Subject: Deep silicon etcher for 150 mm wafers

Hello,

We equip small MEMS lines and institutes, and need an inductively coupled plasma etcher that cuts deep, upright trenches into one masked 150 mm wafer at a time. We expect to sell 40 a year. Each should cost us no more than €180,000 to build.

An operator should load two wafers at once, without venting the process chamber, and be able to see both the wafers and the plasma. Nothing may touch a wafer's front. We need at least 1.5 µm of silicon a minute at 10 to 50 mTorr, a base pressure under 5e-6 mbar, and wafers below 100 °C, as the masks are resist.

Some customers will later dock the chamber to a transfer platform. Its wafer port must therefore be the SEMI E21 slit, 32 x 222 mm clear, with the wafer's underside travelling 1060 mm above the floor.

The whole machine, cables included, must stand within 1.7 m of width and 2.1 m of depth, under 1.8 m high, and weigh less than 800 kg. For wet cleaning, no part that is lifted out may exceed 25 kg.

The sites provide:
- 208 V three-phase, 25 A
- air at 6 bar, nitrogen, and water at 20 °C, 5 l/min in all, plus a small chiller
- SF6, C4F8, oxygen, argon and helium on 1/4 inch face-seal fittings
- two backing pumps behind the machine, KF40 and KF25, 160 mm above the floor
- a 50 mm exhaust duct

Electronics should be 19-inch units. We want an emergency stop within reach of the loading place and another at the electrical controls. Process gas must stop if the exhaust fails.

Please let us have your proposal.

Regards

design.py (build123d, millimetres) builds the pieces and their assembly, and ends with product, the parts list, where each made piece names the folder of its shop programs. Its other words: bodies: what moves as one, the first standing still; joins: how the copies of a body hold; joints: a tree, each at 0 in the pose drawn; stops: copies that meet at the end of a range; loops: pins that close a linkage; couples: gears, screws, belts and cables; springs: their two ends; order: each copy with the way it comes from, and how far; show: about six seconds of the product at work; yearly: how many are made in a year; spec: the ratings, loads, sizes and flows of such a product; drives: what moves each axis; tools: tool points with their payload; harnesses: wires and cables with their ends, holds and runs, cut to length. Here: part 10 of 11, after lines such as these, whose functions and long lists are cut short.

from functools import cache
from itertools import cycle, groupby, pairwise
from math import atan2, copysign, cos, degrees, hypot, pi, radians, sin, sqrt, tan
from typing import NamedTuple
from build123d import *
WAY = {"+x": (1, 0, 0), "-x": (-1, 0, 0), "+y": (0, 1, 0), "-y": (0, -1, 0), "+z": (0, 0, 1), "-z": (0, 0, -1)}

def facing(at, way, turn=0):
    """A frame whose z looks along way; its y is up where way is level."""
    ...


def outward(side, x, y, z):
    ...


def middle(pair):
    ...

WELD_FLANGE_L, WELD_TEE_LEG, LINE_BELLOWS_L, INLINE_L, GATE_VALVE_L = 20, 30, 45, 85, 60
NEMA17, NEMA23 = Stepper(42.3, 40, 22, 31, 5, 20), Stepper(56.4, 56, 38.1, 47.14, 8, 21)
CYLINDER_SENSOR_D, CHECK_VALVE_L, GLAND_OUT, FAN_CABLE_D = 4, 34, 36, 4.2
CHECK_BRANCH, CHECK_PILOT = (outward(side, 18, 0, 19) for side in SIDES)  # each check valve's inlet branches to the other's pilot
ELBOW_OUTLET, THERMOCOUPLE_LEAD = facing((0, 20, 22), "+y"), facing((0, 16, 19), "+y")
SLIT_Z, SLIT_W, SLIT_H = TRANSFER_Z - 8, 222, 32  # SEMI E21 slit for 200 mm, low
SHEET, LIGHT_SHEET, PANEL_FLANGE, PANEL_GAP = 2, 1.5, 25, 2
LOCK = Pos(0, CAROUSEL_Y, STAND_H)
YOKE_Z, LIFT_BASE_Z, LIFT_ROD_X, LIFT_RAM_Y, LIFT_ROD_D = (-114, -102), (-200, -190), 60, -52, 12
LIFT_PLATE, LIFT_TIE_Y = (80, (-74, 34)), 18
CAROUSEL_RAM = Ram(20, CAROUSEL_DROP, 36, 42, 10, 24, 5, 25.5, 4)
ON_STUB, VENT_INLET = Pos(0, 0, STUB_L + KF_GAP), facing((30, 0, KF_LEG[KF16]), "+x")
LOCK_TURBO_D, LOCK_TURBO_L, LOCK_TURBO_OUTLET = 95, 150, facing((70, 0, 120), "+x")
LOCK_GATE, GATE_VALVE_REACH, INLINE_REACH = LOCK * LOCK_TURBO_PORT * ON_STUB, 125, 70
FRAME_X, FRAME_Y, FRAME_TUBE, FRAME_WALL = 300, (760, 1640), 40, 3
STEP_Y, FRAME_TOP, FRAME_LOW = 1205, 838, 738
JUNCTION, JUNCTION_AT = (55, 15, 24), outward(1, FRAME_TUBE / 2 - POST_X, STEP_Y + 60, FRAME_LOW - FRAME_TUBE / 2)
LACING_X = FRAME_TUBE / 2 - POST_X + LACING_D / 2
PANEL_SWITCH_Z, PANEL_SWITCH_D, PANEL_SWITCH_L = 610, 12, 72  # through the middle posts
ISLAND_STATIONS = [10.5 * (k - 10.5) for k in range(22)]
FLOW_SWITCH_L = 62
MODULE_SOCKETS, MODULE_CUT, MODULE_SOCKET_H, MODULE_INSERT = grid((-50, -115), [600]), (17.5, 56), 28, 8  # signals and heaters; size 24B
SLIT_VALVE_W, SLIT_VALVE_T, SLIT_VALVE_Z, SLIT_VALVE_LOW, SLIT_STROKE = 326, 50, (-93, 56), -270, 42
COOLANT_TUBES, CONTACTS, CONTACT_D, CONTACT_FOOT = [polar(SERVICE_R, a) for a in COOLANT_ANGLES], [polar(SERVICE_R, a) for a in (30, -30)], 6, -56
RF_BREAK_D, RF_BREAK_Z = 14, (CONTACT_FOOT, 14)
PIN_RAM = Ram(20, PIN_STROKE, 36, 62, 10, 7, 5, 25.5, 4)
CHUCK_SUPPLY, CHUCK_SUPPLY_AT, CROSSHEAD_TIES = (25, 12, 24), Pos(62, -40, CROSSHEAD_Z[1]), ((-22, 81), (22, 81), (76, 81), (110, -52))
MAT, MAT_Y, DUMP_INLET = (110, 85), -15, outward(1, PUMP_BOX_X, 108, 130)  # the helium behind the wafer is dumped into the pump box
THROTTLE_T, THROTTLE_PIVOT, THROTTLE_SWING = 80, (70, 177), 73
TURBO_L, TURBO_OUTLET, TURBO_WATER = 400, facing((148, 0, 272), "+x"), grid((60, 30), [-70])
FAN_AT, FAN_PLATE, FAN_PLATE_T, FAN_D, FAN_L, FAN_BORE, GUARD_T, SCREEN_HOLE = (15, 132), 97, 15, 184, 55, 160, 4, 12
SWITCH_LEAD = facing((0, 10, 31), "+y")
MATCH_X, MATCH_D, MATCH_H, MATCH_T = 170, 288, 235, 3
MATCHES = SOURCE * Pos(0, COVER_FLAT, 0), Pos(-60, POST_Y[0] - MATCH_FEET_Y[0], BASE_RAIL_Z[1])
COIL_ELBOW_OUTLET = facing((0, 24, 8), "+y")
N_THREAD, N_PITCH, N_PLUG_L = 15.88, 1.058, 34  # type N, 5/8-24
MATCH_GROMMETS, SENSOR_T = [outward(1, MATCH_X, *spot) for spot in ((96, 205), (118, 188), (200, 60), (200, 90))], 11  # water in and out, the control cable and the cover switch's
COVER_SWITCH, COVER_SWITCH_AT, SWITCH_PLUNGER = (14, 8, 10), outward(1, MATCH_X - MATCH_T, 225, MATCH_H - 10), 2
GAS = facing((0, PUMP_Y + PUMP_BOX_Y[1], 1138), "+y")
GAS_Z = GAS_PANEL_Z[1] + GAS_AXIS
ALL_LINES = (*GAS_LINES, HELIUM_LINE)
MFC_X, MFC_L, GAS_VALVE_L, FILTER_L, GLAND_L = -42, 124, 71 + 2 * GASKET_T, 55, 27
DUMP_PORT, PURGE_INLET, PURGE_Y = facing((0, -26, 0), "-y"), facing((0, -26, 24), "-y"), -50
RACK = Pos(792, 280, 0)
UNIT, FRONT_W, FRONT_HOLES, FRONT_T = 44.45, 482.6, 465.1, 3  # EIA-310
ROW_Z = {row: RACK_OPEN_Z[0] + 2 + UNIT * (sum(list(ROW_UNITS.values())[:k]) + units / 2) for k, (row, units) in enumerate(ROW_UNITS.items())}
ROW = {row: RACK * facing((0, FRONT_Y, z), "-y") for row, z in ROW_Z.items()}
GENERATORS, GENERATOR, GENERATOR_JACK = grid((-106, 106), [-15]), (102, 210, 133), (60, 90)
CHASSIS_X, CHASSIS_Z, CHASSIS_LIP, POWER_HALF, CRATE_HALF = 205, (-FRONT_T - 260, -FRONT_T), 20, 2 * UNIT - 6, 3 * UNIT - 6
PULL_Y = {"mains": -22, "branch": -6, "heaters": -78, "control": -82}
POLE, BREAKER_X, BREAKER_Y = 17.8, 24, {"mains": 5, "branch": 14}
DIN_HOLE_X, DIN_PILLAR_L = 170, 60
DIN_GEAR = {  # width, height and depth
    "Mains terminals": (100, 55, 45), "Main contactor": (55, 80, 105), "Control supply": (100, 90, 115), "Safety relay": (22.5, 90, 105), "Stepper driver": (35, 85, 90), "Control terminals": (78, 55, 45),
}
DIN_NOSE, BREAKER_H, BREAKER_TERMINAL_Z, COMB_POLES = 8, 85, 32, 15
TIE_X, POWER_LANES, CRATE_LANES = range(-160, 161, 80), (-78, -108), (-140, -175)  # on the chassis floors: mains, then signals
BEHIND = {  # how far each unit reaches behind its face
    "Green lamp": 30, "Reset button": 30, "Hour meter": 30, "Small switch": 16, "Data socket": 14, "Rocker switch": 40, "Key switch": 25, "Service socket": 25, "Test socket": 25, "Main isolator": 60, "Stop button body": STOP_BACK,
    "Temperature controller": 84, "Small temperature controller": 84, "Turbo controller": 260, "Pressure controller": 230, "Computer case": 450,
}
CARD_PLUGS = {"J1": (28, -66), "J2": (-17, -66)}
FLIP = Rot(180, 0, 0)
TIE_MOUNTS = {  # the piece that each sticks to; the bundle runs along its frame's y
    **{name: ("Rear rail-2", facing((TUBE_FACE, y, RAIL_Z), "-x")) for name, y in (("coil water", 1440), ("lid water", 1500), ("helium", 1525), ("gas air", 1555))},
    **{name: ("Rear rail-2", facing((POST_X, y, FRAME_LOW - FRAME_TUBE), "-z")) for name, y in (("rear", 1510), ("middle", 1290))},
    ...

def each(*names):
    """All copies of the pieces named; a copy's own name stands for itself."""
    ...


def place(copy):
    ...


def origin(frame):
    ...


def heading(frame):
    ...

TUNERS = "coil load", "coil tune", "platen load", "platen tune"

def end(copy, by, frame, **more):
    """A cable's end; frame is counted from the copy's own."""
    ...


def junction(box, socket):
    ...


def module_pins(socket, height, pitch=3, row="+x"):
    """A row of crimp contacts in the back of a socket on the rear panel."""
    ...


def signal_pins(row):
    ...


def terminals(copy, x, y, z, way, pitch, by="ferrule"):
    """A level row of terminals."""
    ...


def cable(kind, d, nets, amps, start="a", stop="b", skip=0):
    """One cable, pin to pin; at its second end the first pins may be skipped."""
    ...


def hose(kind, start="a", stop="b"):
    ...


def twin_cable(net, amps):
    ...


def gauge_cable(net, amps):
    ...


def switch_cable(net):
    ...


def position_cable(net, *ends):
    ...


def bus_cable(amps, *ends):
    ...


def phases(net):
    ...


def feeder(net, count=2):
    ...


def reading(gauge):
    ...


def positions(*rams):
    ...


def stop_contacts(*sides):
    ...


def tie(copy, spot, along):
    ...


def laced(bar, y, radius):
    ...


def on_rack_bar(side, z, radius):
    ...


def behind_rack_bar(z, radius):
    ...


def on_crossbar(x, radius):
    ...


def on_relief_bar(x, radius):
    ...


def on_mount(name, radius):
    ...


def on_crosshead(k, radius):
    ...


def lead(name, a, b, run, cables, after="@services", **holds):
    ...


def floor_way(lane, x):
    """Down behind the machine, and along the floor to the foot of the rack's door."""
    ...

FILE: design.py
def rf_cables():
    """From each generator to its matching unit, and on from the platen's to the electrode."""
    straight, angled = Pos(0, 0, N_PLUG_L), facing((-N_PLUG_L, 0, N_PLUG_L), "-x")
    down_the_side = [745, [-252, 1468, 1297], [-270, 1468, 1235], [-270, 1468, 1110], [-264, 1468, 980], [-236, 1430, 915], [-215, 1365, 850], [-212, 1362, 780]]
    return [
        lead(
            "Coil RF", end("RF plug-1", "lead", straight), end("RF plug-2", "lead", straight),
            [*down_the_side, "rail", 2850, [-195, 1560, 665], [-171, 1620, 644], [-170, 1665, 643], *floor_way(0, 746)],
            cable("coax RG-213", 10.3, [], 4.5), "RF plug-3", rail=tie("Rear rail-1", [LACING_X + 1.5, 1470, FRAME_LOW - FRAME_TUBE / 2], "+y"),
        ),
        lead(
            "Platen RF", end("RF angle plug-1", "lead", angled), end("RF plug-3", "lead", straight),
            [245, [-222, 1150, 300], "bar", 3430, [-190, 1380, 350], [-190, 1460, 520], [-178, 1560, 616], [-170, 1620, 629], [-168, 1665, 629], *floor_way(50, 958)],
            cable("coax RG-213", 10.3, [], 2.5), "RF plug-3", bar=laced(3, 1260, 5.5),
        ),
        lead(
            "Platen feed", end("RF angle plug-2", "lead", angled), end("RF angle plug-3", "lead", angled),
            [810, [90, 715, 265], [150, 745, 400], [150, 850, 600], [90, 888, 735]], cable("coax RG-393", 9.9, [], 10), "RF angle plug-3",
        ),
    ]

def pump_cables():
    turbo = [f"Turbo {net}" for net in ("U", "V", "W", "frame", "sensor +", "sensor -", "speed", "heat")]
    return [
        lead(
            "Turbo", end("Turbo case-1", "M23 8", facing((-30, -164, 250), "-y")), end("Turbo controller-1", "M23 8", facing((0, 0, -BEHIND["Turbo controller"]), "-z")),
            [2600, [-30, 1641, 552], [-40, 1740, 500], *floor_way(25, 807)[1:], "relief", 570, [780, 420, 240], [560, 330, 290], "low", 151, "high", 500, [570, 330, 700], [720, 440, 724]],
            cable("8x0.75 cable", 9, turbo, 5), "RF plug-3", relief=on_relief_bar(807, 4.5), low=behind_rack_bar(450, 4.5), high=behind_rack_bar(600, 4.5),
        ),
        lead(
            "Throttle", end("Throttle body-1", "lead", facing((*THROTTLE_PIVOT, -130), "-z")), signal_pins("throttle"),
            [150, [66, 1548, 622]], cable("8x0.25 screened cable", 6.8, THROTTLE_NETS, 1.5),
        ),
    ]


def island_port(station):
    return end("Valve island-1", "fitting", facing((ISLAND_STATIONS[station], 35, -11), "+y"))


def air_harness(name, first_station, lines, holds, trunk):
    """A hose from each station of the valve island; all meet at the first hold."""
    ends, runs, hoses = {}, [{"via": trunk, "cover": "spiral"}] if trunk else [], []
    for station, (line_name, (to_first_hold, *way, copy, frame)) in enumerate(lines.items(), first_station):
        ends |= {line_name: end(copy, "fitting", frame), f"{line_name} valve": island_port(station)}
        runs += [[f"{line_name} valve", *to_first_hold, next(iter(holds))], [*way, line_name]]
        hoses += hose(AIR_HOSE, f"{line_name} valve", line_name)
    return {"name": name, "after": "@services", "ends": ends, "holds": holds, "runs": runs, "cables": hoses}


def air_hoses():
    slit_ports, checked = [facing((x, SLIT_VALVE_T / 2, SLIT_VALVE_LOW), "-z") for x in (-40, -20)], Pos(0, 0, CHECK_VALVE_L)
    actuator, gate_actuator = facing((INLINE_REACH, 0, INLINE_L / 2), "+x"), facing((-18, GATE_VALVE_REACH - 10, GATE_VALVE_L / 2), "-x")
    along_the_left = {
        "lock gate": ([275], "front", 1035, [-165, 738, 574], [-116, 677, 574], [-80, 540, 610], [-40, 250, 660], [60, 90, 800], "Lock gate valve-1", gate_actuator),
        "lock backing": ([265], "front", 955, [-165, 740, 558], [-116, 677, 559], [-70, 540, 580], [90, 310, 600], [250, 286, 640], "Lock line valve-1", actuator),
        "bypass": ([245], "middle", 415, [-170, 1150, 500], [-70, 1150, 660], "Angle valve KF25-1", facing((-21.5, 0, 140), "-x")),
        "Pirani": ([239], "middle", 685, [-205, 1140, 520], [-205, 1130, 800], [-196, 1132, 950], [-198, 1170, 978], "Pirani valve-1", facing((56, 0, INLINE_L / 2 - 22), "-z")),
        "cold cathode": ([233], "middle", 600, [-215, 1135, 520], [-215, 1126, 800], [-212, 1130, 905], "Cold cathode valve cap-1", facing((0, -12, 5), "-y")),
        "platen up": ([228], "middle", 355, [-190, 1160, 470], [-100, 1110, 520], "Pilot check valve-1", checked),
        "platen down": ([223], "middle", 405, [-190, 1160, 490], [-100, 1110, 600], "Pilot check valve-2", checked),
        "pins up": ([214], "middle", 575, [-180, 1130, 540], [-90, 1120, 680], [-10, 1050, 750], "Pin cylinder case-1", PIN_RAM.ports[0]),
        "pins down": ([213], "middle", 595, [-176, 1136, 530], [-100, 1120, 710], [-10, 1050, 785], "Pin cylinder case-1", PIN_RAM.ports[1]),
        "slit shut": ([208], "front", 425, [-170, 715, 600], [-60, 705, 690], "Slit valve body-1", slit_ports[0]),
        "slit open": ([203], "front", 445, [-200, 780, 566], [-160, 715, 590], [-40, 705, 680], "Slit valve body-1", slit_ports[1]),
        "carousel up": ([198], "lift", 130, [-80, 400, 760], "Carousel cylinder case-1", CAROUSEL_RAM.ports[0]),
        "carousel down": ([193], "lift", 140, [-84, 400, 775], "Carousel cylinder case-1", CAROUSEL_RAM.ports[1]),
        "lock roughing": ([195], "front", 920, [-200, 780, 560], [-165, 734, 566], [-114, 677, 567], [-60, 560, 600], [200, 470, 700], [270, 400, 810], "Lock line valve-2", actuator),
        "lock vent": ([190], "front", 635, [-170, 728, 574], [-124, 677, 573], [-90, 590, 640], [30, 560, 740], "Vent valve-1", Pos(0, 0, 130)),
    }
    into_the_hood = [[(172 - 5 * k, 1545, 880), (165 - 5 * k, 1548, 915), (112 - 5 * k, 1590, 935), (108 - 5 * k, 1630, 945 + 20 * (4 - k))] for k in range(5)]
    to_the_gas_box = {
        gas: ([508 + 4 * k, [20, 1610, 430], [205, 1580, 560]], "rail", length, *into_the_hood[k], origin(place(f"Gas valve-{k + 1}") * Pos(12, -12, 110)), f"Gas valve-{k + 1}", Pos(0, 0, 72))
        for k, (gas, length) in enumerate(zip(GASES, (705, 635, 572, 485, 440)))
    } | {"purge": ([535, [20, 1610, 430], [205, 1580, 560]], "rail", 650, [160, 1540, 880], [156, 1542, 915], [110, 1572, 925], [-90, 1578, 935], "Purge valve-1", facing((0, -17, 50), "-y"))}
    side_port = facing((0, -17, 27), "-y")
    on_lift_base = tie("Carousel lift base-1", origin(LOCK * Pos(-LIFT_PLATE[0] - 5, LIFT_TIE_Y, middle(LIFT_BASE_Z))), "+y")
    return [
        lead("Air supply", end("Air regulator-1", "fitting", facing((-20, 0, -20), "-x")), end("Valve island-1", "fitting", facing((0, -35, -11), "-y")), [110], hose(WATER_HOSE)),
        lead(
            "Vent nitrogen", end("Air regulator-2", "fitting", facing((20, 0, -20), "+x")), end("Vent valve-1", "fitting", VENT_INLET),
            [320, [-120, 1585, 200], [-210, 1530, 295], "low", 570, [-205, 1300, 380], [-205, 1120, 560], "high", 855, [-200, 800, 575], [-128, 677, 565], [-90, 570, 650], [0, 565, 850]],
            hose(WATER_HOSE), low=laced(3, 1450, 3), high=laced(1, 1000, 3),
        ),
        air_harness(
            "Air", 7, along_the_left, {"rear": laced(2, 1510, 9), "middle": laced(2, 1242, 9), "front": laced(1, 860, 6), "lift": on_lift_base},
            ["rear", 270, "middle", 420, "front", 535, [-170, 735, 565], [-120, 677, 565], [-105, 570, 650], "lift"],
        ),
        *[  # air to one side of the platen's piston lets the other side exhaust
            lead(f"Platen {way} pilot", end(f"Pilot check valve-{k}", "fitting", CHECK_BRANCH), end(f"Pilot check valve-{3 - k}", "fitting", CHECK_PILOT), [150], hose(AIR_HOSE), "@platen cylinder")
            for k, way in enumerate(("up", "down"), 1)
        ],
        air_harness("Gas valve air", 1, to_the_gas_box, {"rail": on_mount("gas air", 5)}, None),
        lead("Backing valve air", island_port(0), end("Backing valve-1", "fitting", facing((0, -29.7, 150), "-y")), [470, [30, 1600, 420], [190, 1470, 590]], hose(AIR_HOSE)),
        lead(
            "Purge nitrogen", end("Air regulator-2", "fitting", facing((0, 0, -40), "-z")), end("Purge valve-1", "fitting", PURGE_INLET),
            [650, [-10, 1545, 260], [90, 1570, 440], [205, 1590, 590], "rail", 665, [174, 1536, 880], [170, 1536, 918], [120, 1562, 938], [-90, 1564, 925], [-131, 1564, 990]], hose(HELIUM_HOSE), rail=on_mount("purge", 3),
        ),
        lead("Turbo purge", end("Air regulator-2", "fitting", facing((-20, 0, -20), "-x")), end("Turbo case-1", "fitting", Pos(-20, -70, TURBO_L)), [360, [35, 1580, 200], [0, 1470, 270]], hose(HELIUM_HOSE)),
        *[  # both valves of a gas line open together
            lead(f"{gas} valve link", end(f"Gas valve-{k}", "fitting", side_port), end(each("Gas valve", "Helium valve")[k + 4], "fitting", side_port), [230, *[origin(GAS * Pos(MFC_X + x, y - 42, GAS_Z + 27)) for x in (-70, 70)]], hose(AIR_HOSE), "@gas lines")
            for k, (gas, y) in enumerate(zip(GASES, ALL_LINES), 1)
        ],
    ]


def water_circuit(name, circuit, holds, trunk, *legs):
    """The return and the flow hose of one load. A leg is the run from the manifold to the first hold, the run on from the last, and the load's end."""
    ends, runs, hoses = {}, [{"via": trunk, "cover": "ties"}] if trunk else [], []
    for k, (leg, (to_hold, onward, at_load)) in enumerate(zip(("return", "flow"), legs)):
        ends |= {leg: end((f"Flow switch-{circuit + 1}", f"Hose elbow-{circuit + 5}")[k], "fitting", ELBOW_OUTLET), f"{leg} end": at_load}
        runs += [[leg, *to_hold], [*onward, f"{leg} end"]] if trunk else [[leg, *to_hold, *onward, f"{leg} end"]]
        hoses += hose(WATER_HOSE, leg, f"{leg} end")
    return {"name": f"{name} water", "after": "@services", "ends": ends, "holds": holds, "runs": runs, "cables": hoses}


def water_hoses():
    """Three circuits on site water and the platen's on its chiller, 1 l/min each; deionised water and the hoses' length insulate coil and electrode."""
    elbows, tubes = [end(f"Hose elbow-{k}", "fitting", ELBOW_OUTLET) for k in (1, 2, 3, 4)], [end(union, "fitting", Pos(0, 0, RF_BREAK_Z[0]) * FLIP) for union in each("RF break")]
    coil = [end(elbow, "fitting", COIL_ELBOW_OUTLET) for elbow in each("Coil elbow")]
    return [
        water_circuit(
            "Top plate", 2, {"rail": on_mount("lid water", 5), "match": on_mount("lid hoses", 5)},
            ["rail", 665, [200, 1480, 950], [185, 1460, 1230], "match"],
            ([495, "rail"], ["match", 505, [178, 1260, 1405], [170, 1000, 1410]], elbows[0]), ([470, "rail"], ["match", 448, [186, 1260, 1405]], elbows[1]),
        ),
        water_circuit(
            "Coil", 1, {"rail": on_mount("coil water", 5)}, None,
            ([510], ["rail", 930, [222, 1420, 850], [222, 1340, 1150], [212, 1313, 1325], [170, 1313, 1345], [20, 1318, 1345]], coil[0]),
            ([485], ["rail", 845, [222, 1428, 850], [222, 1360, 1150], [212, 1335, 1308], [170, 1335, 1328], [70, 1333, 1332]], coil[1]),
        ),
        water_circuit(
            "Platen", 0, {"bar": on_crossbar(105, 5), "left": on_crosshead(0, 3), "right": on_crosshead(1, 3)}, None,
            ([555, [165, 1530, 400], [146, 1360, 440], "bar"], [360, [80, 1125, 590], [40, 1110, 700], "right", 115, [18, 992, 762]], tubes[0]),
            ([530, [155, 1530, 410], [138, 1360, 440], "bar"], [375, [60, 1130, 590], [-20, 1115, 690], "left", 115, [-18, 992, 762]], tubes[1]),
        ),
        water_circuit("Turbo", 3, {}, None, ([255, [120, 1575, 340]], [[65, 1500, 380]], elbows[2]), ([240, [100, 1580, 350]], [[36, 1505, 380]], elbows[3])),
        lead(
            "Helium", end("Face seal stub-5", "fitting", FLIP), tubes[2],
            [
                605, [-150, 1528, 950], [-120, 1524, 918], [-56, 1519, 920], [120, 1530, 932], [160, 1530, 915], [166, 1530, 880], "rail", 415, [215, 1500, 650], [160, 1400, 625], [150, 1290, 590], "bar",
                355, [120, 1125, 590], [85, 1110, 700], "crosshead", 155, [72, 985, 748], [46, 957, 772],
            ],
            hose(HELIUM_HOSE), rail=on_mount("helium", 3), bar=on_crossbar(135, 3), crosshead=on_crosshead(2, 3),
        ),
        lead("Helium dump", end("Helium valve-1", "fitting", DUMP_PORT), end(*each("Dump elbow"), "fitting", ELBOW_OUTLET), [480, [-30, 1538, 912], [110, 1520, 935], [160, 1526, 915], [165, 1522, 872], [170, 1480, 880]], hose(HELIUM_HOSE)),
    ]


def left_junction_leads():
    """Gauges, their valves' jackets and the left fan."""
    leads = [
        ("Cold cathode jacket", "Cold cathode valve-1", Rot(0, 0, 45) * facing((0, 23, 60), "+y"), [290, [-268, 1240, 945], [-226, 1240, 880]], twin_cable("Jacket", 0.6)),
        ("Pirani jacket", "Pirani valve-1", facing((0, -19, 42), "-y"), [320, [-250, 1232, 1028], [-232, 1252, 970], [-223, 1250, 850]], twin_cable("Jacket", 0.6)),
        ("Cold cathode", "Cold cathode gauge-1", facing((-24, 0, 70), "-x"), [340, [-345, 1245, 960], [-290, 1260, 940], [-228, 1262, 860]], gauge_cable("Cold cathode", 0.1)),
        ("Pirani", "Thermal gauge-1", GAUGE_LEAD, [485, [-378, 1200, 1072], [-340, 1240, 1095], [-300, 1275, 1030], [-226, 1275, 860]], gauge_cable("Pirani", 0.1)),
        ("Manometer", "Manometer head-1", facing((-41, 0, 95), "-x"), [570, [-300, 1246, 1135], [-270, 1250, 1160], [-205, 1265, 1150], [-200, 1289, 1000]], gauge_cable("Manometer", 0.5)),
        ("Left fan", "Fan case-1", Rot(0, 0, 80) * FAN_LEAD, [685, [-275, 1100, 1175], [-200, 1215, 1160], [-185, 1295, 1080], [-200, 1305, 900]], twin_cable("Fan", 1.25)),
    ]
    return [lead(name, end(copy, "lead", frame), junction(1, socket), run, cables) for socket, (name, copy, frame, run, cables) in enumerate(leads)]


def right_junction_leads():
    """The gas box, the overpressure switch and the right fan."""
    controllers, bus_in, bus_out = each("Flow controller", "Helium controller")[::-1], facing((38, 0, 96), "+x"), facing((38, 0, 116), "+x")
    glands = {name: {"by": gland, "at": origin(place(gland) * Pos(0, 0, GLAND_OUT - 3)), "along": heading(place(gland))} for name, gland in zip(("cover", "base"), each("Cover gland"))}
    round_the_fan = [480, [305, 865, 1362], [230, 765, 1362], [150, 700, 1360], [140, 685, 1320], [175, 672, 1293], [200, 672, 1312]]
    return [
        lead("Gas bus", end(controllers[0], "M8 4", bus_in, keyed="male and female"), junction(3, 0), [615, [-60, 1611, 945], [-20, 1600, 930], [110, 1545, 912], [156, 1536, 896], [170, 1490, 840], [215, 1340, 835]], bus_cable(0.9)),
        *[
            lead(f"Gas bus link {k}", end(a, "M8 4", bus_out, keyed="male and female"), end(b, "M8 4", bus_in, keyed="male and female"), [135, origin(place(a) * Pos(110, 40, 106))], bus_cable(0.7), "@gas lines")
            for k, (a, b) in enumerate(zip(controllers, controllers[1:]), 1)
        ],
        lead("Gas service port", end(controllers[-1], "M8 4", bus_out, keyed="male and female"), end("Gas box socket-1", "solder", facing((0, 0, -12), "-z"), row=WAY["+x"], pitch=3), [260, [-110, 1620, 1260], [-175, 1565, 1200]], bus_cable(0.1), "@gas lines"),
        lead(
            "Exhaust switch", end("Exhaust switch-1", "lead", FLIP), junction(3, 1),
            [200, [-178, 1535, 1225], "box", 835, [-178, 1520, 950], [-130, 1520, 906], [110, 1522, 912], [158, 1526, 896], [170, 1480, 850], [212, 1330, 850]],
            switch_cable(GUARD_LOOP[0]), box=on_mount("gas box", 2.1),
        ),
        lead(
            "Overpressure switch", end("Pressure switch-1", "lead", SWITCH_LEAD), junction(3, 3),
            [258, [30, 930, 1415], [45, 1030, 1398], "plate", 385, [130, 1240, 1392], [180, 1272, 1365], "match", 465, [195, 1265, 1000]],
            switch_cable("Overpressure"), "Match lid-1", plate=on_mount("lid switch", 2.1), match=on_mount("switch", 2.1),
        ),
        lead(
            "Right fan", end("Fan case-2", "lead", FAN_LEAD), junction(3, 5),
            [*round_the_fan, "cover", 355, [148, 736, 1335], [160, 770, 1320], [215, 812, 1260], [230, 827, 1175], "base", 600, [232, 860, 980], [228, 1130, 890]], twin_cable("Fan", 1.25), "Sight frame-1", **glands,
        ),
    ]


def platen_leads():
    """What rides on the crosshead hangs in one loop; the chuck's two poles are fed from there."""
    x, y, high = CHUCK_SUPPLY
    riding = {
        "name": "Crosshead",
        "after": "@services",
        "ends": {"supply": end("Chuck supply-1", "lead", facing((5, y, 12), "+y")), "sensor": end("Cylinder sensor-2", "lead", SENSOR_LEAD), "3": junction(4, 3), "4": junction(4, 4)},
        "holds": {"crosshead": on_crosshead(3, 4)},
        "runs": [
            ["supply", 85, [86, 945, 747], "crosshead", 335, [135, 835, 700], [180, 880, 610], [218, 880, 650], "3"],
            ["sensor", 130, [80, 948, 768], "crosshead", 320, [140, 835, 710], [180, 880, 630], [218, 880, 668], "4"],
        ],
        "cables": bus_cable(0.2, "supply", "3") + position_cable("Pins", "sensor", "4"),
    }
    chuck = {
        "name": "Chuck poles",
        "after": "@crosshead",
        "ends": {f"{part} {k}": at for k in (1, 2) for part, at in (("supply", end("Chuck supply-1", "lead", Pos(20 - x - 8 * k, y - 5, high))), ("pole", end(f"Chuck contact-{k}", "lead", Pos(0, 0, CONTACT_FOOT) * FLIP)))},
        "runs": [["supply 1", 90, [50, 950, 795], "pole 1"], ["supply 2", 65, "pole 2"]],
        "wires": [[f"Chuck {sign}", f"supply {k}.1", f"pole {k}.1", f"AWG22 silicone 5000 V {colour}", 0.001] for k, sign, colour in ((1, "plus", "red"), (2, "minus", "blue"))],
    }
    stroke = {
        "name": "Platen sensors",
        "after": "@services",
        "ends": {"in": end("Cylinder sensor-1", "lead", SENSOR_LEAD), "out": end("Cylinder sensor-4", "lead", SENSOR_LEAD), "box": junction(4, 1)},
        "holds": {"fork": {"at": [135, 950, 605], "along": WAY["+x"]}},
        "runs": [["in", 100, "fork", 165, "box"], ["out", 100, "fork"]],
        "cables": [
            {"kind": "3x0.14 cable", "d": 2.9, "from": way, "to": "box", "cores": [["+24V", "1", "1", "brown", 0.02], [f"Platen {way}", "2", pin, "black", 0.02], ["0V", "3", "3", "blue", 0.02]]}
            for way, pin in (("in", "2"), ("out", "4"))
        ],
    }
    slit_switches = facing((0.3 * SLIT_W, SLIT_VALVE_T / 2, SLIT_VALVE_LOW + 20), "+x")
    return [
        riding,
        chuck,
        stroke,
        lead("Slit valve switches", end("Slit valve body-1", "lead", slit_switches), junction(4, 5), [355, [150, 715, 790], [200, 800, 770], [220, 865, 725]], position_cable("Slit")),
    ]


def match_leads(k):
    """Inside a matching unit: both motors and the RF sensor to its board, and the board and the cover switch to a junction box."""
    match, name = MATCHES[k - 1], ("Coil match", "Platen match")[k - 1]

    def board(ref):
        return {"board": f"Match board-{k}", "ref": ref, "keyed": "lead length"}

    def inside(*spots):
        return [origin(match * Pos(*spot)) for spot in spots]

    def motor(n, ref, run):
        ends = {"a": end(f"Tuning motor case-{n}", "lead", facing((0, -NEMA17.side / 2, -20), "-y"), row=WAY["+x"], pitch=2), "b": board(ref)}
        wires = [[net, f"a.{pin}", f"b.{pin}", f"AWG24 {colour}", 1] for pin, (net, colour) in enumerate(zip(phases(MATCH_MOTORS[ref]), CORE_COLOURS), 1)]
        return {"name": f"Motor of {TUNERS[n - 1]}", "after": f"RF jack-{k}", "ends": ends, "runs": [["a", *run, "b"]], "wires": wires}

    sensor = end(f"RF sensor-{k}", "lead", facing((0, -13, -MATCH_T - SENSOR_T / 2), "-y"))
    to_grommet = inside((112, 165, 55), (135, 198, 60), (180, 200, 60))
    to_junction = [625, *to_grommet, [215, 1400, 1150], [210, 1290, 900]] if k == 1 else [645, *to_grommet, [170, 945, 220], [215, 890, 520]]
    switch, down_the_wall = end(f"Cover switch-{k}", "lead", facing((0, -COVER_SWITCH[1], -COVER_SWITCH[2] / 2), "-y")), inside((150, 208, 170), (138, 200, 110), (150, 200, 91), (180, 200, 90))
    switch_run = [700, *down_the_wall, [215, 1405, 1180], [208, 1260, 900]] if k == 1 else [690, *down_the_wall, [165, 945, 240], [205, 895, 560]]
    return [
        motor(2 * k - 1, "J2", [200, *inside((0, 225, 60))]),
        motor(2 * k, "J3", [130, *inside((85, 225, 60))]),
        lead(f"{name} sensor", sensor, board("J4"), [360, *inside((-155, 253, 80), (-90, 200, 50), (10, 152, 65))], cable("3x0.14 screened cable", 4, RF_SENSOR_NETS, 0.01), f"RF jack-{k}"),
        lead(f"{name} control", board("J1") | {"fitted_in_place": True}, junction(3, 2) if k == 1 else junction(4, 0), to_junction, bus_cable(1), f"@match {k}"),
        lead(f"{name} cover", switch, junction(3, 4) if k == 1 else junction(4, 2), switch_run, cable("2x0.25 cable", 4.2, COVER_LOOP[k - 1 : k + 1], 0.03), f"@match {k}"),
    ]


def flow_switches():
    """One in each circuit's return, all in series."""
    switches, nets = each("Flow switch"), ["+24V", "Platen cooled", "Coil cooled", "Lid cooled", "Water flow"]
    ends = {switch: end(switch, "lead", Pos(0, 0, FLOW_SWITCH_L), row=WAY["+z"], pitch=3) for switch in switches} | {"socket": signal_pins("flow")}
    pins = ["socket.1", *[f"{switch}.{pin}" for switch in switches for pin in (1, 2)], "socket.2"]
    runs = [[switch, length, "fork"] for switch, length in zip(switches, (130, 105, 80, 55))] + [{"via": ["fork", 385, [45, 1540, 290], [45, 1590, 520], "socket"], "cover": "sleeve"}]
    wires = [[net, a, b, "AWG24 blue", 0.02] for net, a, b in zip(nets, pins[::2], pins[1::2])]
    return {"name": "Flow switches", "after": "@services", "ends": ends, "holds": {"fork": {"at": [95, 1515, 235], "along": WAY["-x"]}}, "runs": runs, "wires": wires}


def trunks():
    """From the junction boxes, the valve island, the panel switches and the flow switches to the signal socket."""
    rear, front = TRUNK_LEADS
    return [
        lead("Left trunk", end("Junction box-1", "lead", rear), signal_pins("left"), [470, [-195, 1420, 690], [-110, 1510, 660], [10, 1555, 648]], cable("10x0.25 screened cable", 7.3, LEFT_NETS, 1.25)),
        lead("Right trunk", end("Junction box-3", "lead", front), signal_pins("right"), [400, [195, 1420, 700], [130, 1520, 645], [65, 1575, 632]], cable("10x0.34 screened cable", 7.8, RIGHT_NETS, 2)),
        lead(
            "Platen trunk", end("Junction box-4", "lead", front), signal_pins("platen"), [490, [215, 840, 520], "bar", 470, [168, 1300, 590], [150, 1420, 605], [100, 1540, 610]],
            cable("12x0.25 screened cable", 7.5, PLATEN_NETS, 1.3), bar=on_crossbar(180, 4),
        ),
        lead("Valve island bus", end("Valve island-1", "M12 5", facing((-118, 10, -11), "-x")), signal_pins("island"), [335, [92, 1620, 350], [75, 1580, 480], [55, 1585, 560]], cable("5x0.25 twisted pair cable", 5, ISLAND_NETS, 0.5)),
        *[
            lead(f"{row.capitalize()} switch", end(switch, "lead", Pos(0, 0, -PANEL_SWITCH_L) * FLIP), signal_pins(row), run, cable("2x0.25 cable", 4.2, SIGNAL_ROWS[row][1], 0.03))
            for row, switch, run in zip(("left panel", "right panel"), each("Panel switch"), ([605, [-180, 1240, 615], [-170, 1440, 635], [0, 1560, 660]], [520, [178, 1240, 620], [160, 1440, 640], [75, 1565, 640]]))
        ],
        flow_switches(),
    ]


def lock_leads():
    """Motors and sensors to the lock's junction box."""
    sensor = "3x0.14 cable"
    leads = [
        ("Arm motor", "Lock motor case-2", Rot(0, 0, -90) * MOTOR_LEAD, [170, [-55, 630, 770]], cable("4x0.34 cable", 5, phases("Arm"), 2.8)),
        ("Wafer sensor", "Optical sensor-1", BARREL_LEAD, [615, [-10, 315, 740], [-24, 450, 690], [-24, 620, 730]], cable(sensor, 3.6, ["+24V", "Wafer", "0V"], 0.02)),
        ("Carousel sensor", "Cylinder sensor-3", facing((4, -2, 0), "-y"), [66, "lift base", 370, [105, 430, 762], [70, 520, 750], [-8, 620, 740]], position_cable("Carousel")),
        ("Carousel motor", "Lock motor case-1", MOTOR_LEAD, [270, [5, 580, 790]], cable("4x0.34 chain cable", 5, phases("Carousel"), 2.8)),
        ("Lock gauge", "Thermal gauge-2", GAUGE_LEAD, [405, [125, 425, 810], [100, 440, 765], [70, 540, 735], [24, 630, 750]], gauge_cable("Lock gauge", 0.1)),
        ("Lid sensor", "Optical sensor-4", BARREL_LEAD, [372, [40, 190, 800], [40, 290, 738], "lid lead", 335, [40, 520, 740], [40, 625, 745]], cable(sensor, 3.6, ["+24V", "Lid", "0V"], 0.03)),
    ]
    return [
        lead(name, end(copy, "lead", frame), junction(2, socket), run, cables, "Pipe cradle-2", **{hold: on_mount(hold, cables[0]["d"] / 2) for hold in TIE_MOUNTS if hold in run})
        for socket, (name, copy, frame, run, cables) in enumerate(leads)
    ]


def lock_trunk():
    """The lock's junction box, its turbo, the home sensors and the stop button share one way to the signal socket."""
    sources = {  # a row of the socket: where its cable comes from, and the pins skipped there
        "lock": ("8x0.25 screened cable", 6.8, 0.2, "box", 0),
        "motors": ("8x0.34 screened cable", 7.3, 2.8, "box", 8),
        "lock turbo": ("4x0.5 twisted pair cable", 5.6, 3.3, "turbo", 0),
        "stop": ("4x0.25 cable", 4.6, 0.05, "button", 0),
        "carousel home": ("3x0.14 cable", 3.6, 0.02, "carousel", 0),
        "arm home": ("3x0.14 cable", 3.6, 0.02, "arm", 0),
    }
    ends = {
        "box": end("Junction box-2", "lead", TRUNK_LEADS[0]),
        "turbo": end("Lock turbo-1", "M12 4", Pos(0, 0, LOCK_TURBO_L)),
        "button": tags("Stop button body-1", 4, "ferrule"),
        **{axis: end(f"Optical sensor-{k}", "lead", BARREL_LEAD) for k, axis in enumerate(("carousel", "arm"), 2)},
    }
    runs = [
        ["box", 330, [130, 630, 630], [120, 520, 590], "join"],
        ["turbo", 520, [140, 200, 565], [185, 400, 555], "join"],
        ["button", 640, [0, 130, 720], [50, 300, 570], [100, 450, 560], "join"],
        ["carousel", 235, [110, 305, 890], [190, 325, 905], "front"],
        ["arm", 405, [-15, 195, 892], [90, 255, 897], [190, 310, 908], "front"],
        {"via": ["front", 148, "rear", 485, [205, 600, 860], [185, 530, 680], [155, 530, 580], "join"], "cover": "ties"},
        {"via": ["join", 765, [150, 677, 562], [125, 760, 545], [50, 870, 480], [-110, 1070, 490], "bar", 415, [-172, 1370, 565], [-135, 1505, 585], "part"], "cover": "braid"},
        *[["part", 150, row] for row in sources],
    ]
    holds = {"join": {"at": [150, 600, 562], "along": WAY["+y"]}, "bar": on_crossbar(-160, 8), "part": {"at": [-50, 1555, 590], "along": WAY["+x"]}}
    holds |= {name: on_mount(f"stand {name}", 3) for name in ("front", "rear")}
    cables = [one for row, (kind, d, amps, source, skip) in sources.items() for one in cable(kind, d, SIGNAL_ROWS[row][1], amps, row, source, skip)]
    return {"name": "Lock trunk", "after": "@services", "ends": ends | {row: signal_pins(row) for row in sources}, "holds": holds, "runs": runs, "cables": cables}


def heater_harness():
    """Each heater, the cut-out and each thermocouple has its own pair of contacts in the heater socket."""
    down, mat_edge = Pos(0, 0, 7), lambda x: facing((x, -MAT[1], 2.5), "-y")
    mains, couple = ("2x0.5 silicone cable", 5), ("2x0.22 screened thermocouple cable", 4.6)
    loads = {  # its cable, nets, amps and run
        "Cartridge heater-1": (down, mains, WALL_NETS, 1.2, ["cross", 305, [-130, 795, 780], [-192, 865, 810]]),
        "Cartridge heater-2": (down, mains, WALL_NETS, 1.2, ["upper", 325, [212, 1000, 790], [197, 890, 805]]),
        "Cartridge heater-3": (down, mains, WALL_NETS, 1.2, ["bearer", 160, [-130, 1115, 822]]),
        "Cartridge heater-4": (down, mains, WALL_NETS, 1.2, ["upper", 175, [190, 1090, 812], [152, 1125, 820]]),
        "Thermal cut-out-1": (Pos(0, 0, 14), mains, CUT_OUT_NETS, 4.8, ["bearer", 150, [-85, 1115, 815], [-90, 1160, 822]]),
        "Heater mat-1": (mat_edge(85), mains, MAT_NETS, 0.72, ["bearer", 355, [-130, 1130, 805], [-160, 1225, 850]]),
        "Heater mat-2": (mat_edge(-85), mains, MAT_NETS, 0.72, ["middle", 400, [200, 1215, 700], [170, 1240, 800]]),
        "Thermocouple-2": (THERMOCOUPLE_LEAD, couple, COUPLE_NETS[:2], 0.001, ["middle", 300, [200, 1210, 705], [175, 1195, 810]]),
        "Thermocouple-1": (THERMOCOUPLE_LEAD, couple, COUPLE_NETS[2:], 0.001, ["middle", 725, [205, 1215, 705], [185, 1245, 800], [180, 1245, 1100], "couple", 225, [178, 1235, 1385], "lid couple", 135]),
    }
    holds = {name: on_mount(name, r) for name, r in (("rear", 9), ("middle", 9), ("upper", 7), ("front", 4), ("bearer", 5), ("cross", 2.5), ("couple", 2.3), ("lid couple", 2.3))}
    trunk = ["socket", 245, [150, 1580, 620], [225, 1575, 672], "rear", 225, "middle", 270, [222, 1205, 700], [218, 1190, 780], "upper"]
    runs = [{"via": trunk, "cover": "braid"}, ["upper", 245, "front", 300, [190, 810, 790], "cross"], ["upper", 300, [190, 1085, 825], "bearer"]]
    ends, cables = {"socket": module_pins(2, 0, 4, "+z")}, []
    for k, (copy, (frame, kind, nets, amps, run)) in enumerate(loads.items()):
        ends[copy] = end(copy, "lead", frame)
        runs.append([*run, copy])
        cables += cable(*kind, nets, amps, copy, "socket", 2 * k)
    return {"name": "Heaters", "after": "Match lid-1", "ends": ends, "holds": holds, "runs": runs, "cables": cables}


def earth_ring(stud, way):
    frame = place(f"Earth stud-{stud}") * Pos(0, 0, 5)
    return {"on": f"Earth stud-{stud}", "by": "ring M6", "at": origin(frame), "out": WAY[way], "row": heading(frame)}


def earth_wire(name, a, b, run, after="@services", **holds):
    return {"name": name, "after": after, "ends": {"a": a, "b": b}, "holds": holds, "runs": [["a", *run, "b"]], "wires": [["PE", "a.1", "b.1", "2.5 mm2 green-yellow"]]}


def gear(copy, side, pitch, x=0):
    """The upper or the lower terminals of a unit on a back rail."""
    return terminals(copy, x, 14 * side, DIN_GEAR[copy.rpartition("-")[0]][2] + DIN_NOSE, "+z", pitch)


def clamps(count, k, side):
    """The upper or the lower terminals of a breaker."""
    return terminals(f"{count} pole breaker-{k}", 0, side * (BREAKER_H / 2 - 5), BREAKER_TERMINAL_Z, "+y" if side > 0 else "-y", POLE)


def tags(copy, pitch, by="solder"):
    """The back of a unit in a front plate."""
    return terminals(copy, 0, 0, -BEHIND[copy.rpartition("-")[0]], "-z", pitch, by)


def rear_plug(copy, by, at, side):
    """An angled plug whose cable leaves toward one side of the rack."""
    return {"on": copy, "by": by, "at": origin(place(copy) * Pos(at)), "out": WAY["+y"], "row": WAY["+z"], "exit": [side, 0, 0], "keyed": "lead length"}


def card(copy, ref):
    return {"board": copy, "ref": ref, "keyed": "coding pins"}


def module_plug(socket, size):
    return end(f"Module socket-{socket}", f"heavy-duty {size}", Pos(0, 0, MODULE_SOCKET_H), row=WAY["+z"], amps=10, keyed="coding pins", after="@rack")


def out_of_rack(side, x, radius, length):
    """From a lacing bar over the generators to the relief bar, and for that length on under the door and along the floor."""
    return [[RACK.position.X + side * 235, 290, 260], [x + side * 15, 420, 230], on_relief_bar(x, radius), length, [x, 610, 150], [x, 690, 35], [x, 800, radius]]


def mains_ports():
    """By rows of the rack: each end, the nets on its pins, size and amps of the wires that come to it, and its branch's run."""
    top, foot, live, switched = 1, -1, feeder("Live", 3), feeder("Switched", 3)
    heaters = WALL_NETS * 4 + CUT_OUT_NETS + MAT_NETS * 2 + COUPLE_NETS
    return {
        "mains": {
            "inlet": (gear("Mains terminals-1", foot, 9, -27), SITE_NETS, 4, 15, 175),
            "line": (gear("Mains terminals-1", top, 9, -31.5), feeder("Line", 3), 6, 15, 185),
            "earth": (gear("Mains terminals-1", top, 9, 13.5), ["PE"] * 7, 4, 0, 200),
            "isolator in": (terminals("Main isolator-1", 0, 10, -BEHIND["Main isolator"], "-z", 12), feeder("Line", 3), 6, 15, 240),
            "isolator": (terminals("Main isolator-1", 0, -10, -BEHIND["Main isolator"], "-z", 12), feeder("Isolated", 3), 6, 15, 225),
            "main breaker in": (clamps("Three", 1, top), feeder("Isolated", 3), 6, 15, 200),
            "main breaker": (clamps("Three", 1, foot), live, 6, 15, 120),
            "contactor in": (gear("Main contactor-1", top, 11, -8), live, 6, 15, 160),
            "contactor": (gear("Main contactor-1", foot, 11, -8), switched, 6, 14, 140),
            "comb breaker": (clamps("Three", 2, foot), switched, 6, 14, 175),
            "coil breaker": (clamps("Three", 3, foot), feeder("Coil", 3), 2.5, 5, 115),
            "platen breaker": (clamps("Three", 4, foot), feeder("Platen", 3), 2.5, 2, 95),
            "turbo breaker": (clamps("Three", 5, foot), feeder("Turbo", 3), 2.5, 2, 140),
            "branch breaker": (clamps("Three", 6, foot), feeder("Branch", 3), 2.5, 6, 115),
            "lamp 1": (tags("Green lamp-1", 8), switched[:2], 1.5, 0.01, 165),
            "lamp 2": (tags("Green lamp-2", 8), switched[1:], 1.5, 0.01, 120),
            "lamp 3": (tags("Green lamp-3", 8), switched[::2], 1.5, 0.01, 85),
            "rack earth": (earth_ring(4, "+z"), ["PE"], 4, 0, 380, [552, 330, 1560]),
        },
        "branch": {
            "branch comb breaker": (clamps("Three", 7, foot), feeder("Branch", 3), 2.5, 6, 100),
            "wall breaker": (clamps("Two", 1, foot), feeder("Wall feed"), 1.5, 4.8, 135),
            "mat breaker": (clamps("Two", 2, foot), feeder("Mat feed"), 1.5, 1.5, 100),
            "lid breaker": (clamps("Two", 3, foot), feeder("Lid"), 1.5, 0.1, 125),
            "pressure breaker": (clamps("Two", 4, foot), feeder("Pressure"), 1.5, 0.5, 95),
            "computer breaker": (clamps("Two", 5, foot), feeder("Computer"), 1.5, 1.2, 120),
            "lamp breaker": (clamps("Two", 6, foot), feeder("Running"), 1.5, 0.01, 155),
            "supply breaker in": (clamps("Two", 7, top), live[:2], 2.5, 3.2, 220),
            "supply breaker": (clamps("Two", 7, foot), feeder("Supply"), 1.5, 3.2, 115),
            "supply": (gear("Control supply-1", foot, 8), [*feeder("Supply"), "PE"], 1.5, 3.2, 120),
            "supply lamp": (tags("Green lamp-4", 8), feeder("Supply"), 1, 0.01, 130),
            "running lamp": (tags("Green lamp-5", 8), feeder("Running"), 1, 0.01, 95),
        },
        "computer": {"computer": (rear_plug("Computer case-1", "C13", (-150, 0, -BEHIND["Computer case"]), -1), [*feeder("Computer"), "PE"], 1.5, 1.2, 360)},
        "heaters": {
            "wall switch": (tags("Rocker switch-1", 4, "ferrule"), feeder("Wall feed") + feeder("Wall"), 1.5, 4.8, 200),
            "mat switch": (tags("Rocker switch-2", 4, "ferrule"), feeder("Mat feed") + feeder("Mat"), 1.5, 1.5, 190),
            "lid controller": (tags("Temperature controller-1", 6, "ferrule"), feeder("Lid") + COUPLE_NETS[2:], 1, 0.1, 150),
            "wall controller": (tags("Temperature controller-2", 6, "ferrule"), [*feeder("Wall"), "Wall heat", *COUPLE_NETS[:2]], 1.5, 4.8, 268),
            "mat controller": (tags("Small temperature controller-1", 6, "ferrule"), [*feeder("Mat"), "Mat heat"], 1, 1.5, 290),
        },
        "turbo": {"turbo controller": (rear_plug("Turbo controller-1", "pluggable 5.08 4", (-65, 0, -BEHIND["Turbo controller"]), -1), [*feeder("Turbo", 3), "PE"], 2.5, 2, 235)},
        "pressure": {"pressure controller": (rear_plug("Pressure controller-1", "C13", (-70, 0, -BEHIND["Pressure controller"]), -1), [*feeder("Pressure"), "PE"], 1.5, 0.5, 340)},
        "control": {
            "coil generator": (rear_plug("Coil generator-1", "pluggable 5.08 4", (35, GENERATOR[1], 22), -1), [*feeder("Coil", 3), "PE"], 2.5, 5, 550, [545, 430, 160], [600, 500, 115]),
            "platen generator": (rear_plug("Platen generator-1", "pluggable 5.08 4", (35, GENERATOR[1], 22), -1), [*feeder("Platen", 3), "PE"], 2.5, 2, 785, [540, 440, 150], [595, 508, 125], [740, 520, 110]),
            "heaters": (module_plug(2, 24), [*heaters, "PE"], 1.5, 4.8, 430, *out_of_rack(-1, 702, 8, 2060), [690, 1180, 7], [560, 1490, 7], [410, 1680, 7], [260, 1755, 150], [130, 1785, 530]),
            "site": ({"by": "open", "at": [657, 1000, 6], "out": WAY["-y"], "after": "@rack"}, SITE_NETS, 4, 15, 410, *out_of_rack(-1, 657, 6, 545)),
        },
    }

def signal_ports():
    top, foot, supply, bus = 1, -1, ["+24V", "0V"], BUS[1::2]
    module = [net for _, nets in SIGNAL_ROWS.values() for net in nets]
    return {
        "branch": {
            "supply": (gear("Control supply-1", top, 8), ["Raw +24V", "Raw 0V"], 6, 22, 165),
            "breaker in": (clamps("One", 1, top), ["Raw +24V"], 6, 22, 210),
            "breaker": (clamps("One", 1, foot), ["Fused +24V"], 6, 22, 110),
            "24 V": (gear("Control terminals-1", top, 4), ["Fused +24V"] + ["+24V"] * 17, 6, 22, 155),
            "0 V": (gear("Control terminals-1", foot, 4), ["Raw 0V"] + ["0V"] * 17, 6, 22, 135),
            "safety relay": (gear("Safety relay-1", top, 3), [*supply, "Reset a", "Reset b", "Stopped", "Contactor"], 0.5, 0.3, 130),
            "stop loop": (gear("Safety relay-1", foot, 4), stop_contacts("out", "back"), 0.5, 0.05, 100),
            "drive contacts": (gear("Safety relay-1", 0, 3), [net for feed in STOPPED_FEEDS for net in ("+24V", feed)], 1.5, 3.3, 120),
            "reset": (tags("Reset button-1", 3), ["Reset a", "Reset b", "Stopped", "0V"], 0.5, 0.02, 215),
            "carousel driver": (gear("Stepper driver-1", top, 5), [CAROUSEL_FEED, *BUS[1:], "Carousel home"], 0.75, 2, 145),
            "carousel phases": (gear("Stepper driver-1", foot, 6), phases("Carousel"), 0.5, 2.8, 120),
            "arm driver": (gear("Stepper driver-2", top, 5), [ARM_FEED, *BUS[1:], "Arm home", "Lid"], 0.75, 2, 160),
            "arm phases": (gear("Stepper driver-2", foot, 6), phases("Arm"), 0.5, 2.8, 140),
            "contactor coil": (gear("Main contactor-1", top, 6, 18), ["Contactor", "0V"], 0.5, 0.25, 430, [1030, 200, 1450], [960, 160, 1510]),
        },
        "computer": {"computer": (rear_plug("Computer case-1", "D-sub 9", (140, 0, -BEHIND["Computer case"]), 1), [*bus, *SERIAL_NETS[0], *SERIAL_NETS[1]], 0.25, 0.02, 380)},
        "heaters": {
            "switches": (card("Interlock board-1", "J1"), ["Contactor", *BOARD_PINS["Interlock board"]["J1"][1:]], 0.5, 0.6, 115),
            "enables": (card("Interlock board-1", "J2"), BOARD_PINS["Interlock board"]["J2"], 0.5, 0.5, 150),
            "service key": (tags("Key switch-2", 5), ["Cooled", "Ready"], 0.5, 0.03, 190),
            "RF key": (tags("Key switch-1", 5), ["Ready", "Keyed"], 0.5, 0.03, 310),
            "lid alarm": (terminals("Temperature controller-1", 0, 15, -BEHIND["Temperature controller"], "-z", 6), [COVER_LOOP[2], "RF enable"], 0.5, 0.03, 190),
            "stop button": (tags("Stop button body-2", 4, "ferrule"), stop_contacts("out", "between"), 0.5, 0.05, 210),
            "RF hours": (tags("Hour meter-1", 8), ["RF hours", "0V"], 0.5, 0.01, 340),
            "acknowledge": (tags("Small switch-1", 4), ["+24V", "Acknowledge"], 0.75, 0.01, 200),
        },
        "turbo": {"turbo controller": (rear_plug("Turbo controller-1", "D-sub 9", (65, 0, -BEHIND["Turbo controller"]), 1), bus, 0.25, 0.02, 225)},
        "pressure": {
            "test socket": (tags("Test socket-1", 5), reading("Manometer"), 0.25, 0.001, 595, [990, 225, 630], [780, 210, 625], [650, 130, 595]),
            "pressure controller": (rear_plug("Pressure controller-1", "D-sub 15", (0, 0, -BEHIND["Pressure controller"]), 1), [*bus, *reading("Manometer"), *THROTTLE_NETS], 0.25, 0.02, 295),
        },
        "control": {
            "bus 1": (card("Output board-1", "J1"), BUS, 0.75, 1.3, 150),
            "field 1": (card("Output board-1", "J2"), [*positions("Platen", "Pins"), "Jacket +24V", "", "", "", *reading("Cold cathode")], 0.5, 0.01, 125),
            "bus 2": (card("Output board-2", "J1"), BUS, 0.75, 2.6, 115),
            "field 2": (card("Output board-2", "J2"), [*positions("Slit", "Carousel"), "Fan +24V", "Fan +24V", "", "", *reading("Pirani")], 0.5, 0.01, 145),
            "bus 3": (card("Output board-3", "J1"), BUS, 0.75, 0.1, 100),
            "field 3": (card("Output board-3", "J2"), ["Wafer", "RF enable", "Acknowledge", "Stopped", "RF hours", "Pump hours", "", "", *reading("Lock gauge")], 0.5, 0.03, 110),
            "pump hours": (tags("Hour meter-2", 8), ["Pump hours", "0V"], 0.5, 0.01, 295),
            "serial 1": (tags("Data socket-1", 3), SERIAL_NETS[0], 0.14, 0.01, 250),
            "serial 2": (tags("Data socket-2", 3), SERIAL_NETS[1], 0.14, 0.01, 255),
            "service socket": (tags("Service socket-1", 3), bus, 0.25, 0.02, 200),
            "coil generator": (rear_plug("Coil generator-1", "D-sub 9", (80, GENERATOR[1], 55), 1), [*bus, "RF enable", "0V"], 0.25, 0.02, 660, [1040, 440, 170], [995, 520, 150], [900, 520, 125]),
            "platen generator": (rear_plug("Platen generator-1", "D-sub 9", (80, GENERATOR[1], 55), 1), [*bus, "RF enable", "0V"], 0.25, 0.02, 430, [1045, 440, 150]),
            "module": (module_plug(1, 108), module, 0.75, 1.3, 435, *out_of_rack(1, 882, LOOM_R, 2570), [882, 1200, LOOM_R], [650, 1755, LOOM_R], [230, 1845, LOOM_R], [90, 1850, 150], [55, 1820, 520]),
        },
    }


def links(ports):
    """For each net the pins that are wired together: from end to end in turn, or fanned out if its first end has it on several pins. Like pins of a plug are bridged in its hood."""
    pins, found = {}, {}
    for name, (_, nets, *_) in ports.items():
        for pin, net in enumerate(nets, 1):
            pins.setdefault(net, []).append((name, pin))
    for net, alike in pins.items():
        hub = [pin for pin in alike if pin[0] == alike[0][0]]
        found[net] = list(zip(cycle(hub), alike[len(hub) :])) if hub[1:] else [(a, b) for a, b in pairwise(alike) if a[0] != b[0]]
    return {net: wired for net, wired in found.items() if net}


def loom_wires(ports, colour):
    """The wires and cables that join the like nets of these ends."""

    def named(net, *pins):
        on_board = [BOARD_PINS[at["board"].rpartition("-")[0]][at["ref"]][pin - 1] if "board" in (at := ports[name][0]) else net for name, pin in pins]
        return ">".join(dict.fromkeys(on_board))

    wired, cables = links(ports), []
    for kind, d, amps, nets in [entry for entry in RACK_CABLES if entry[3][0] in wired]:
        for cores in zip(*[wired.pop(net) for net in nets]):
            (start, _), (stop, _) = cores[0]
            cores = [[named(net, a, b), str(a[1]), str(b[1]), NET_COLOURS.get(net, core), amps] for net, (a, b), core in zip(nets, cores, CORE_COLOURS)]
            cables.append({"kind": kind, "d": d, "from": start, "to": stop, "cores": cores})
    wires = [[named(net, a, b), "%s.%d" % a, "%s.%d" % b, f"{min(ports[a[0]][2], ports[b[0]][2])} mm2 {NET_COLOURS.get(net, colour)}", ports[b[0]][3] * (net != "PE")] for net, both_ends in wired.items() for a, b in both_ends]
    return {"wires": wires, "cables": cables}


def bundle_radius(side, ports):
    """Roughly, of the wires to these ends."""
    return min(LOOM_R if side > 0 else MAINS_LOOM_R, 0.7 * sqrt(sum(len(nets) * (2.5 + 3.6 * mm2) for _, nets, mm2, *_ in ports)))


def rack_loom(name, side, rows, colour, into_chassis):
    """A trunk on a lacing bar; into each chassis goes a branch that is tied along its floor, and from there a run to each end."""
    levels, stations, holds = sorted(rows, key=ROW_Z.get), sorted(TIE_X, reverse=side > 0), {}
    runs = [{"via": [f"{low} 0", round(ROW_Z[high] - ROW_Z[low]) + 2, f"{high} 0"], "cover": "ties"} for low, high in pairwise(levels)]
    for n, row in enumerate(levels):
        radius, served = bundle_radius(side, [port for higher in levels[n:] for port in rows[higher].values()]), []
        holds[f"{row} 0"] = on_rack_bar(side, ROW_Z[row], radius)
        for port, (at, _, _, _, length, *way) in rows[row].items():
            if way or "exit" in at:
                holds |= {f"{port} relief": stop for stop in way if isinstance(stop, dict)}
                runs.append({"via": [f"{row} 0", length, *[f"{port} relief" if isinstance(stop, dict) else stop for stop in way], port], "cover": "braid"})
            else:
                x, y, _ = (ROW[row].inverse() * (place(at["board"]) * Pos(CARD_PLUGS[at["ref"]]) if "board" in at else Pos(*at["at"]))).position
                served.append((max(1, sum(side * (station - x) > LOOM_BEND for station in stations)), rows[row][port]))
                over_the_breaker = [origin(ROW[row] * Pos(x, y + 14, BREAKER_BACK))] * (at.get("out") == [0, 0, 1])
                runs.append({"via": [f"{row} {served[-1][0]}", length, *over_the_breaker, port], **({"cover": "ties"} if length > LOOSE_L else {})})
        half, lanes = (POWER_HALF, POWER_LANES) if row in BREAKER_Y else (CRATE_HALF, CRATE_LANES)
        for k, x in enumerate(stations, 1):
            if radius := bundle_radius(side, [port for station, port in served if station >= k]):
                holds[f"{row} {k}"] = tie(CHASSIS_OF[row], origin(ROW[row] * Pos(x, SHEET - half + radius, lanes[side > 0])), "+x")
                runs.append({"via": [f"{row} {k - 1}", *([TIE_X.step + 1] if k > 1 else into_chassis[row]), f"{row} {k}"], "cover": "ties"})
    ports = {port: entry for row in rows.values() for port, entry in row.items()}
    return {"name": name, "after": "@pressure controller", "ends": {port: entry[0] for port, entry in ports.items()}, "holds": holds, "runs": runs, **loom_wires(ports, colour)}


CORE_COLOURS = "brown", "white", "blue", "black", "grey", "pink", "violet", "orange", "red", "yellow", "green", "white"
HOSES = {"PU hose 4x2.5": 4, "PU hose 6x4": 6, "PFA hose 6x4": 6}
AIR_HOSE, WATER_HOSE, HELIUM_HOSE = HOSES
GASES = "SF6", "C4F8", "O2", "Argon", "Helium"
BUS = ["+24V", "BUS_A", "0V", "BUS_B"]  # supply and RS-485
STOPPED_FEEDS = CAROUSEL_FEED, ARM_FEED, PROCESS_FEED = "Carousel +24V", "Arm +24V", "Process +24V"  # each through a contact of the safety relay
MATCH_MOTORS, RF_SENSOR_NETS = {"J2": "LOAD", "J3": "TUNE"}, ["RF_VOLTS", "0V", "RF_AMPS"]
INTERLOCKS = "Exhaust", "Overpressure", "Water flow", "Lid"
COVER_LOOP = ["Keyed", "Coil match shut", "Covers shut"]  # both cover switches in series
GUARD_LOOP = ["Exhaust drawn", "Left panel on", "Exhaust"]  # both side panels' switches lie in series with the exhaust switch
BOARD_PINS = {
    "Interlock board": {"J1": ["+24V", "0V", *INTERLOCKS], "J2": ["Exhausted", "Gas enable", "Cooled", "Ready", "Ready"]},
    "Output board": {"J1": BUS, "J2": [*[f"{way}{k}" for way in ("IN", "OUT") for k in (1, 2, 3, 4)], "ANALOG", "COMMON"]},
}
LEFT_NETS = ["+24V", "0V", "Jacket +24V", "Fan +24V", *reading("Cold cathode"), *reading("Pirani"), *reading("Manometer")]
RIGHT_NETS = [PROCESS_FEED, *BUS[1:], "Fan +24V", GUARD_LOOP[0], "Overpressure", *COVER_LOOP[:2]]
PLATEN_NETS = [PROCESS_FEED, *BUS[1:], *positions("Platen", "Pins", "Slit"), *COVER_LOOP[1:]]
THROTTLE_NETS = [*phases("Throttle"), *[f"Throttle {net}" for net in ("+24V", "open", "0V", "shut")]]
LOCK_NETS = ["+24V", "0V", "Lid", "Wafer", "Carousel in", "Carousel out", *reading("Lock gauge")]
ISLAND_NETS, FLOW_NETS = ["Exhausted", *BUS[1:], "Gas enable"], ["+24V", "Water flow"]
SIGNAL_ROWS = {  # each cable's height in the signal socket, and its nets
    "left": (45, LEFT_NETS), "right": (30, RIGHT_NETS), "platen": (15, PLATEN_NETS), "throttle": (0, THROTTLE_NETS), "lock": (-10, LOCK_NETS),
    "motors": (-20, phases("Carousel") + phases("Arm")), "island": (-30, ISLAND_NETS), "lock turbo": (-38, BUS), "flow": (-45, FLOW_NETS), "stop": (-52, stop_contacts("between", "back")),
    "carousel home": (7.5, ["+24V", "Carousel home", "0V"]), "arm home": (22.5, ["+24V", "Arm home", "0V"]), "left panel": (52, GUARD_LOOP[:2]), "right panel": (37.5, GUARD_LOOP[1:]),
}
CUT_OUT_NETS, WALL_NETS, MAT_NETS = ["Wall heat", "Wall heat safe"], ["Wall heat safe", "Wall L2"], ["Mat heat", "Mat L2"]
COUPLE_NETS = [f"{zone} couple {sign}" for zone in ("Wall", "Lid") for sign in "+-"]
SITE_NETS, SERIAL_NETS = [*feeder("Site", 3), "PE in"], [[f"Serial {k} {net}" for net in ("TX", "RX", "common")] for k in (1, 2)]
NET_COLOURS = {"PE": "green-yellow", "PE in": "green-yellow", "Site L2": "black", "Site L3": "grey", "0V": "white"}
RACK_CABLES = [  # nets that share a jacket: kind, diameter and amps
    ("4x4 cable", 11.5, 15, SITE_NETS), ("2x0.25 twisted pair cable", 4.2, 0.02, BUS[1::2]), ("8x0.25 screened cable", 6.8, 1.5, THROTTLE_NETS),
    *[("2x0.22 screened thermocouple cable", 4.6, 0.001, nets) for nets in (COUPLE_NETS[:2], COUPLE_NETS[2:])],
    *[("2x0.25 screened cable", 4.6, 0.001, reading(gauge)) for gauge in ("Cold cathode", "Pirani", "Manometer", "Lock gauge")],
    *[("4x0.34 screened cable", 5.6, 2.8, phases(motor)) for motor in ("Carousel", "Arm")], *[("3x0.14 cable", 3.6, 0.01, nets) for nets in SERIAL_NETS],
]
CHASSIS_OF = dict(zip(PULL_Y, each("Power chassis", "Crate chassis")))
LOOM_R, MAINS_LOOM_R, LOOM_BEND, LOOSE_L, BREAKER_BACK = 12.5, 14, 35, 200, -FRONT_T - DIN_PILLAR_L
MOTOR_LEAD, SENSOR_LEAD, GAUGE_LEAD = facing((0, NEMA23.side / 2, 8 - NEMA23.length), "+y"), facing((6, 0, 9), "+x"), facing((0, 17, 72), "+y")
BARREL_LEAD = Pos(0, 0, 10)
TRUNK_LEADS = [outward(side, JUNCTION[0], 0, JUNCTION[2] / 2) for side in (1, -1)]
FAN_LEAD = Rot(0, 0, 140) * facing((FAN_BORE / 2 + 2.5, 0, 12), "+x")
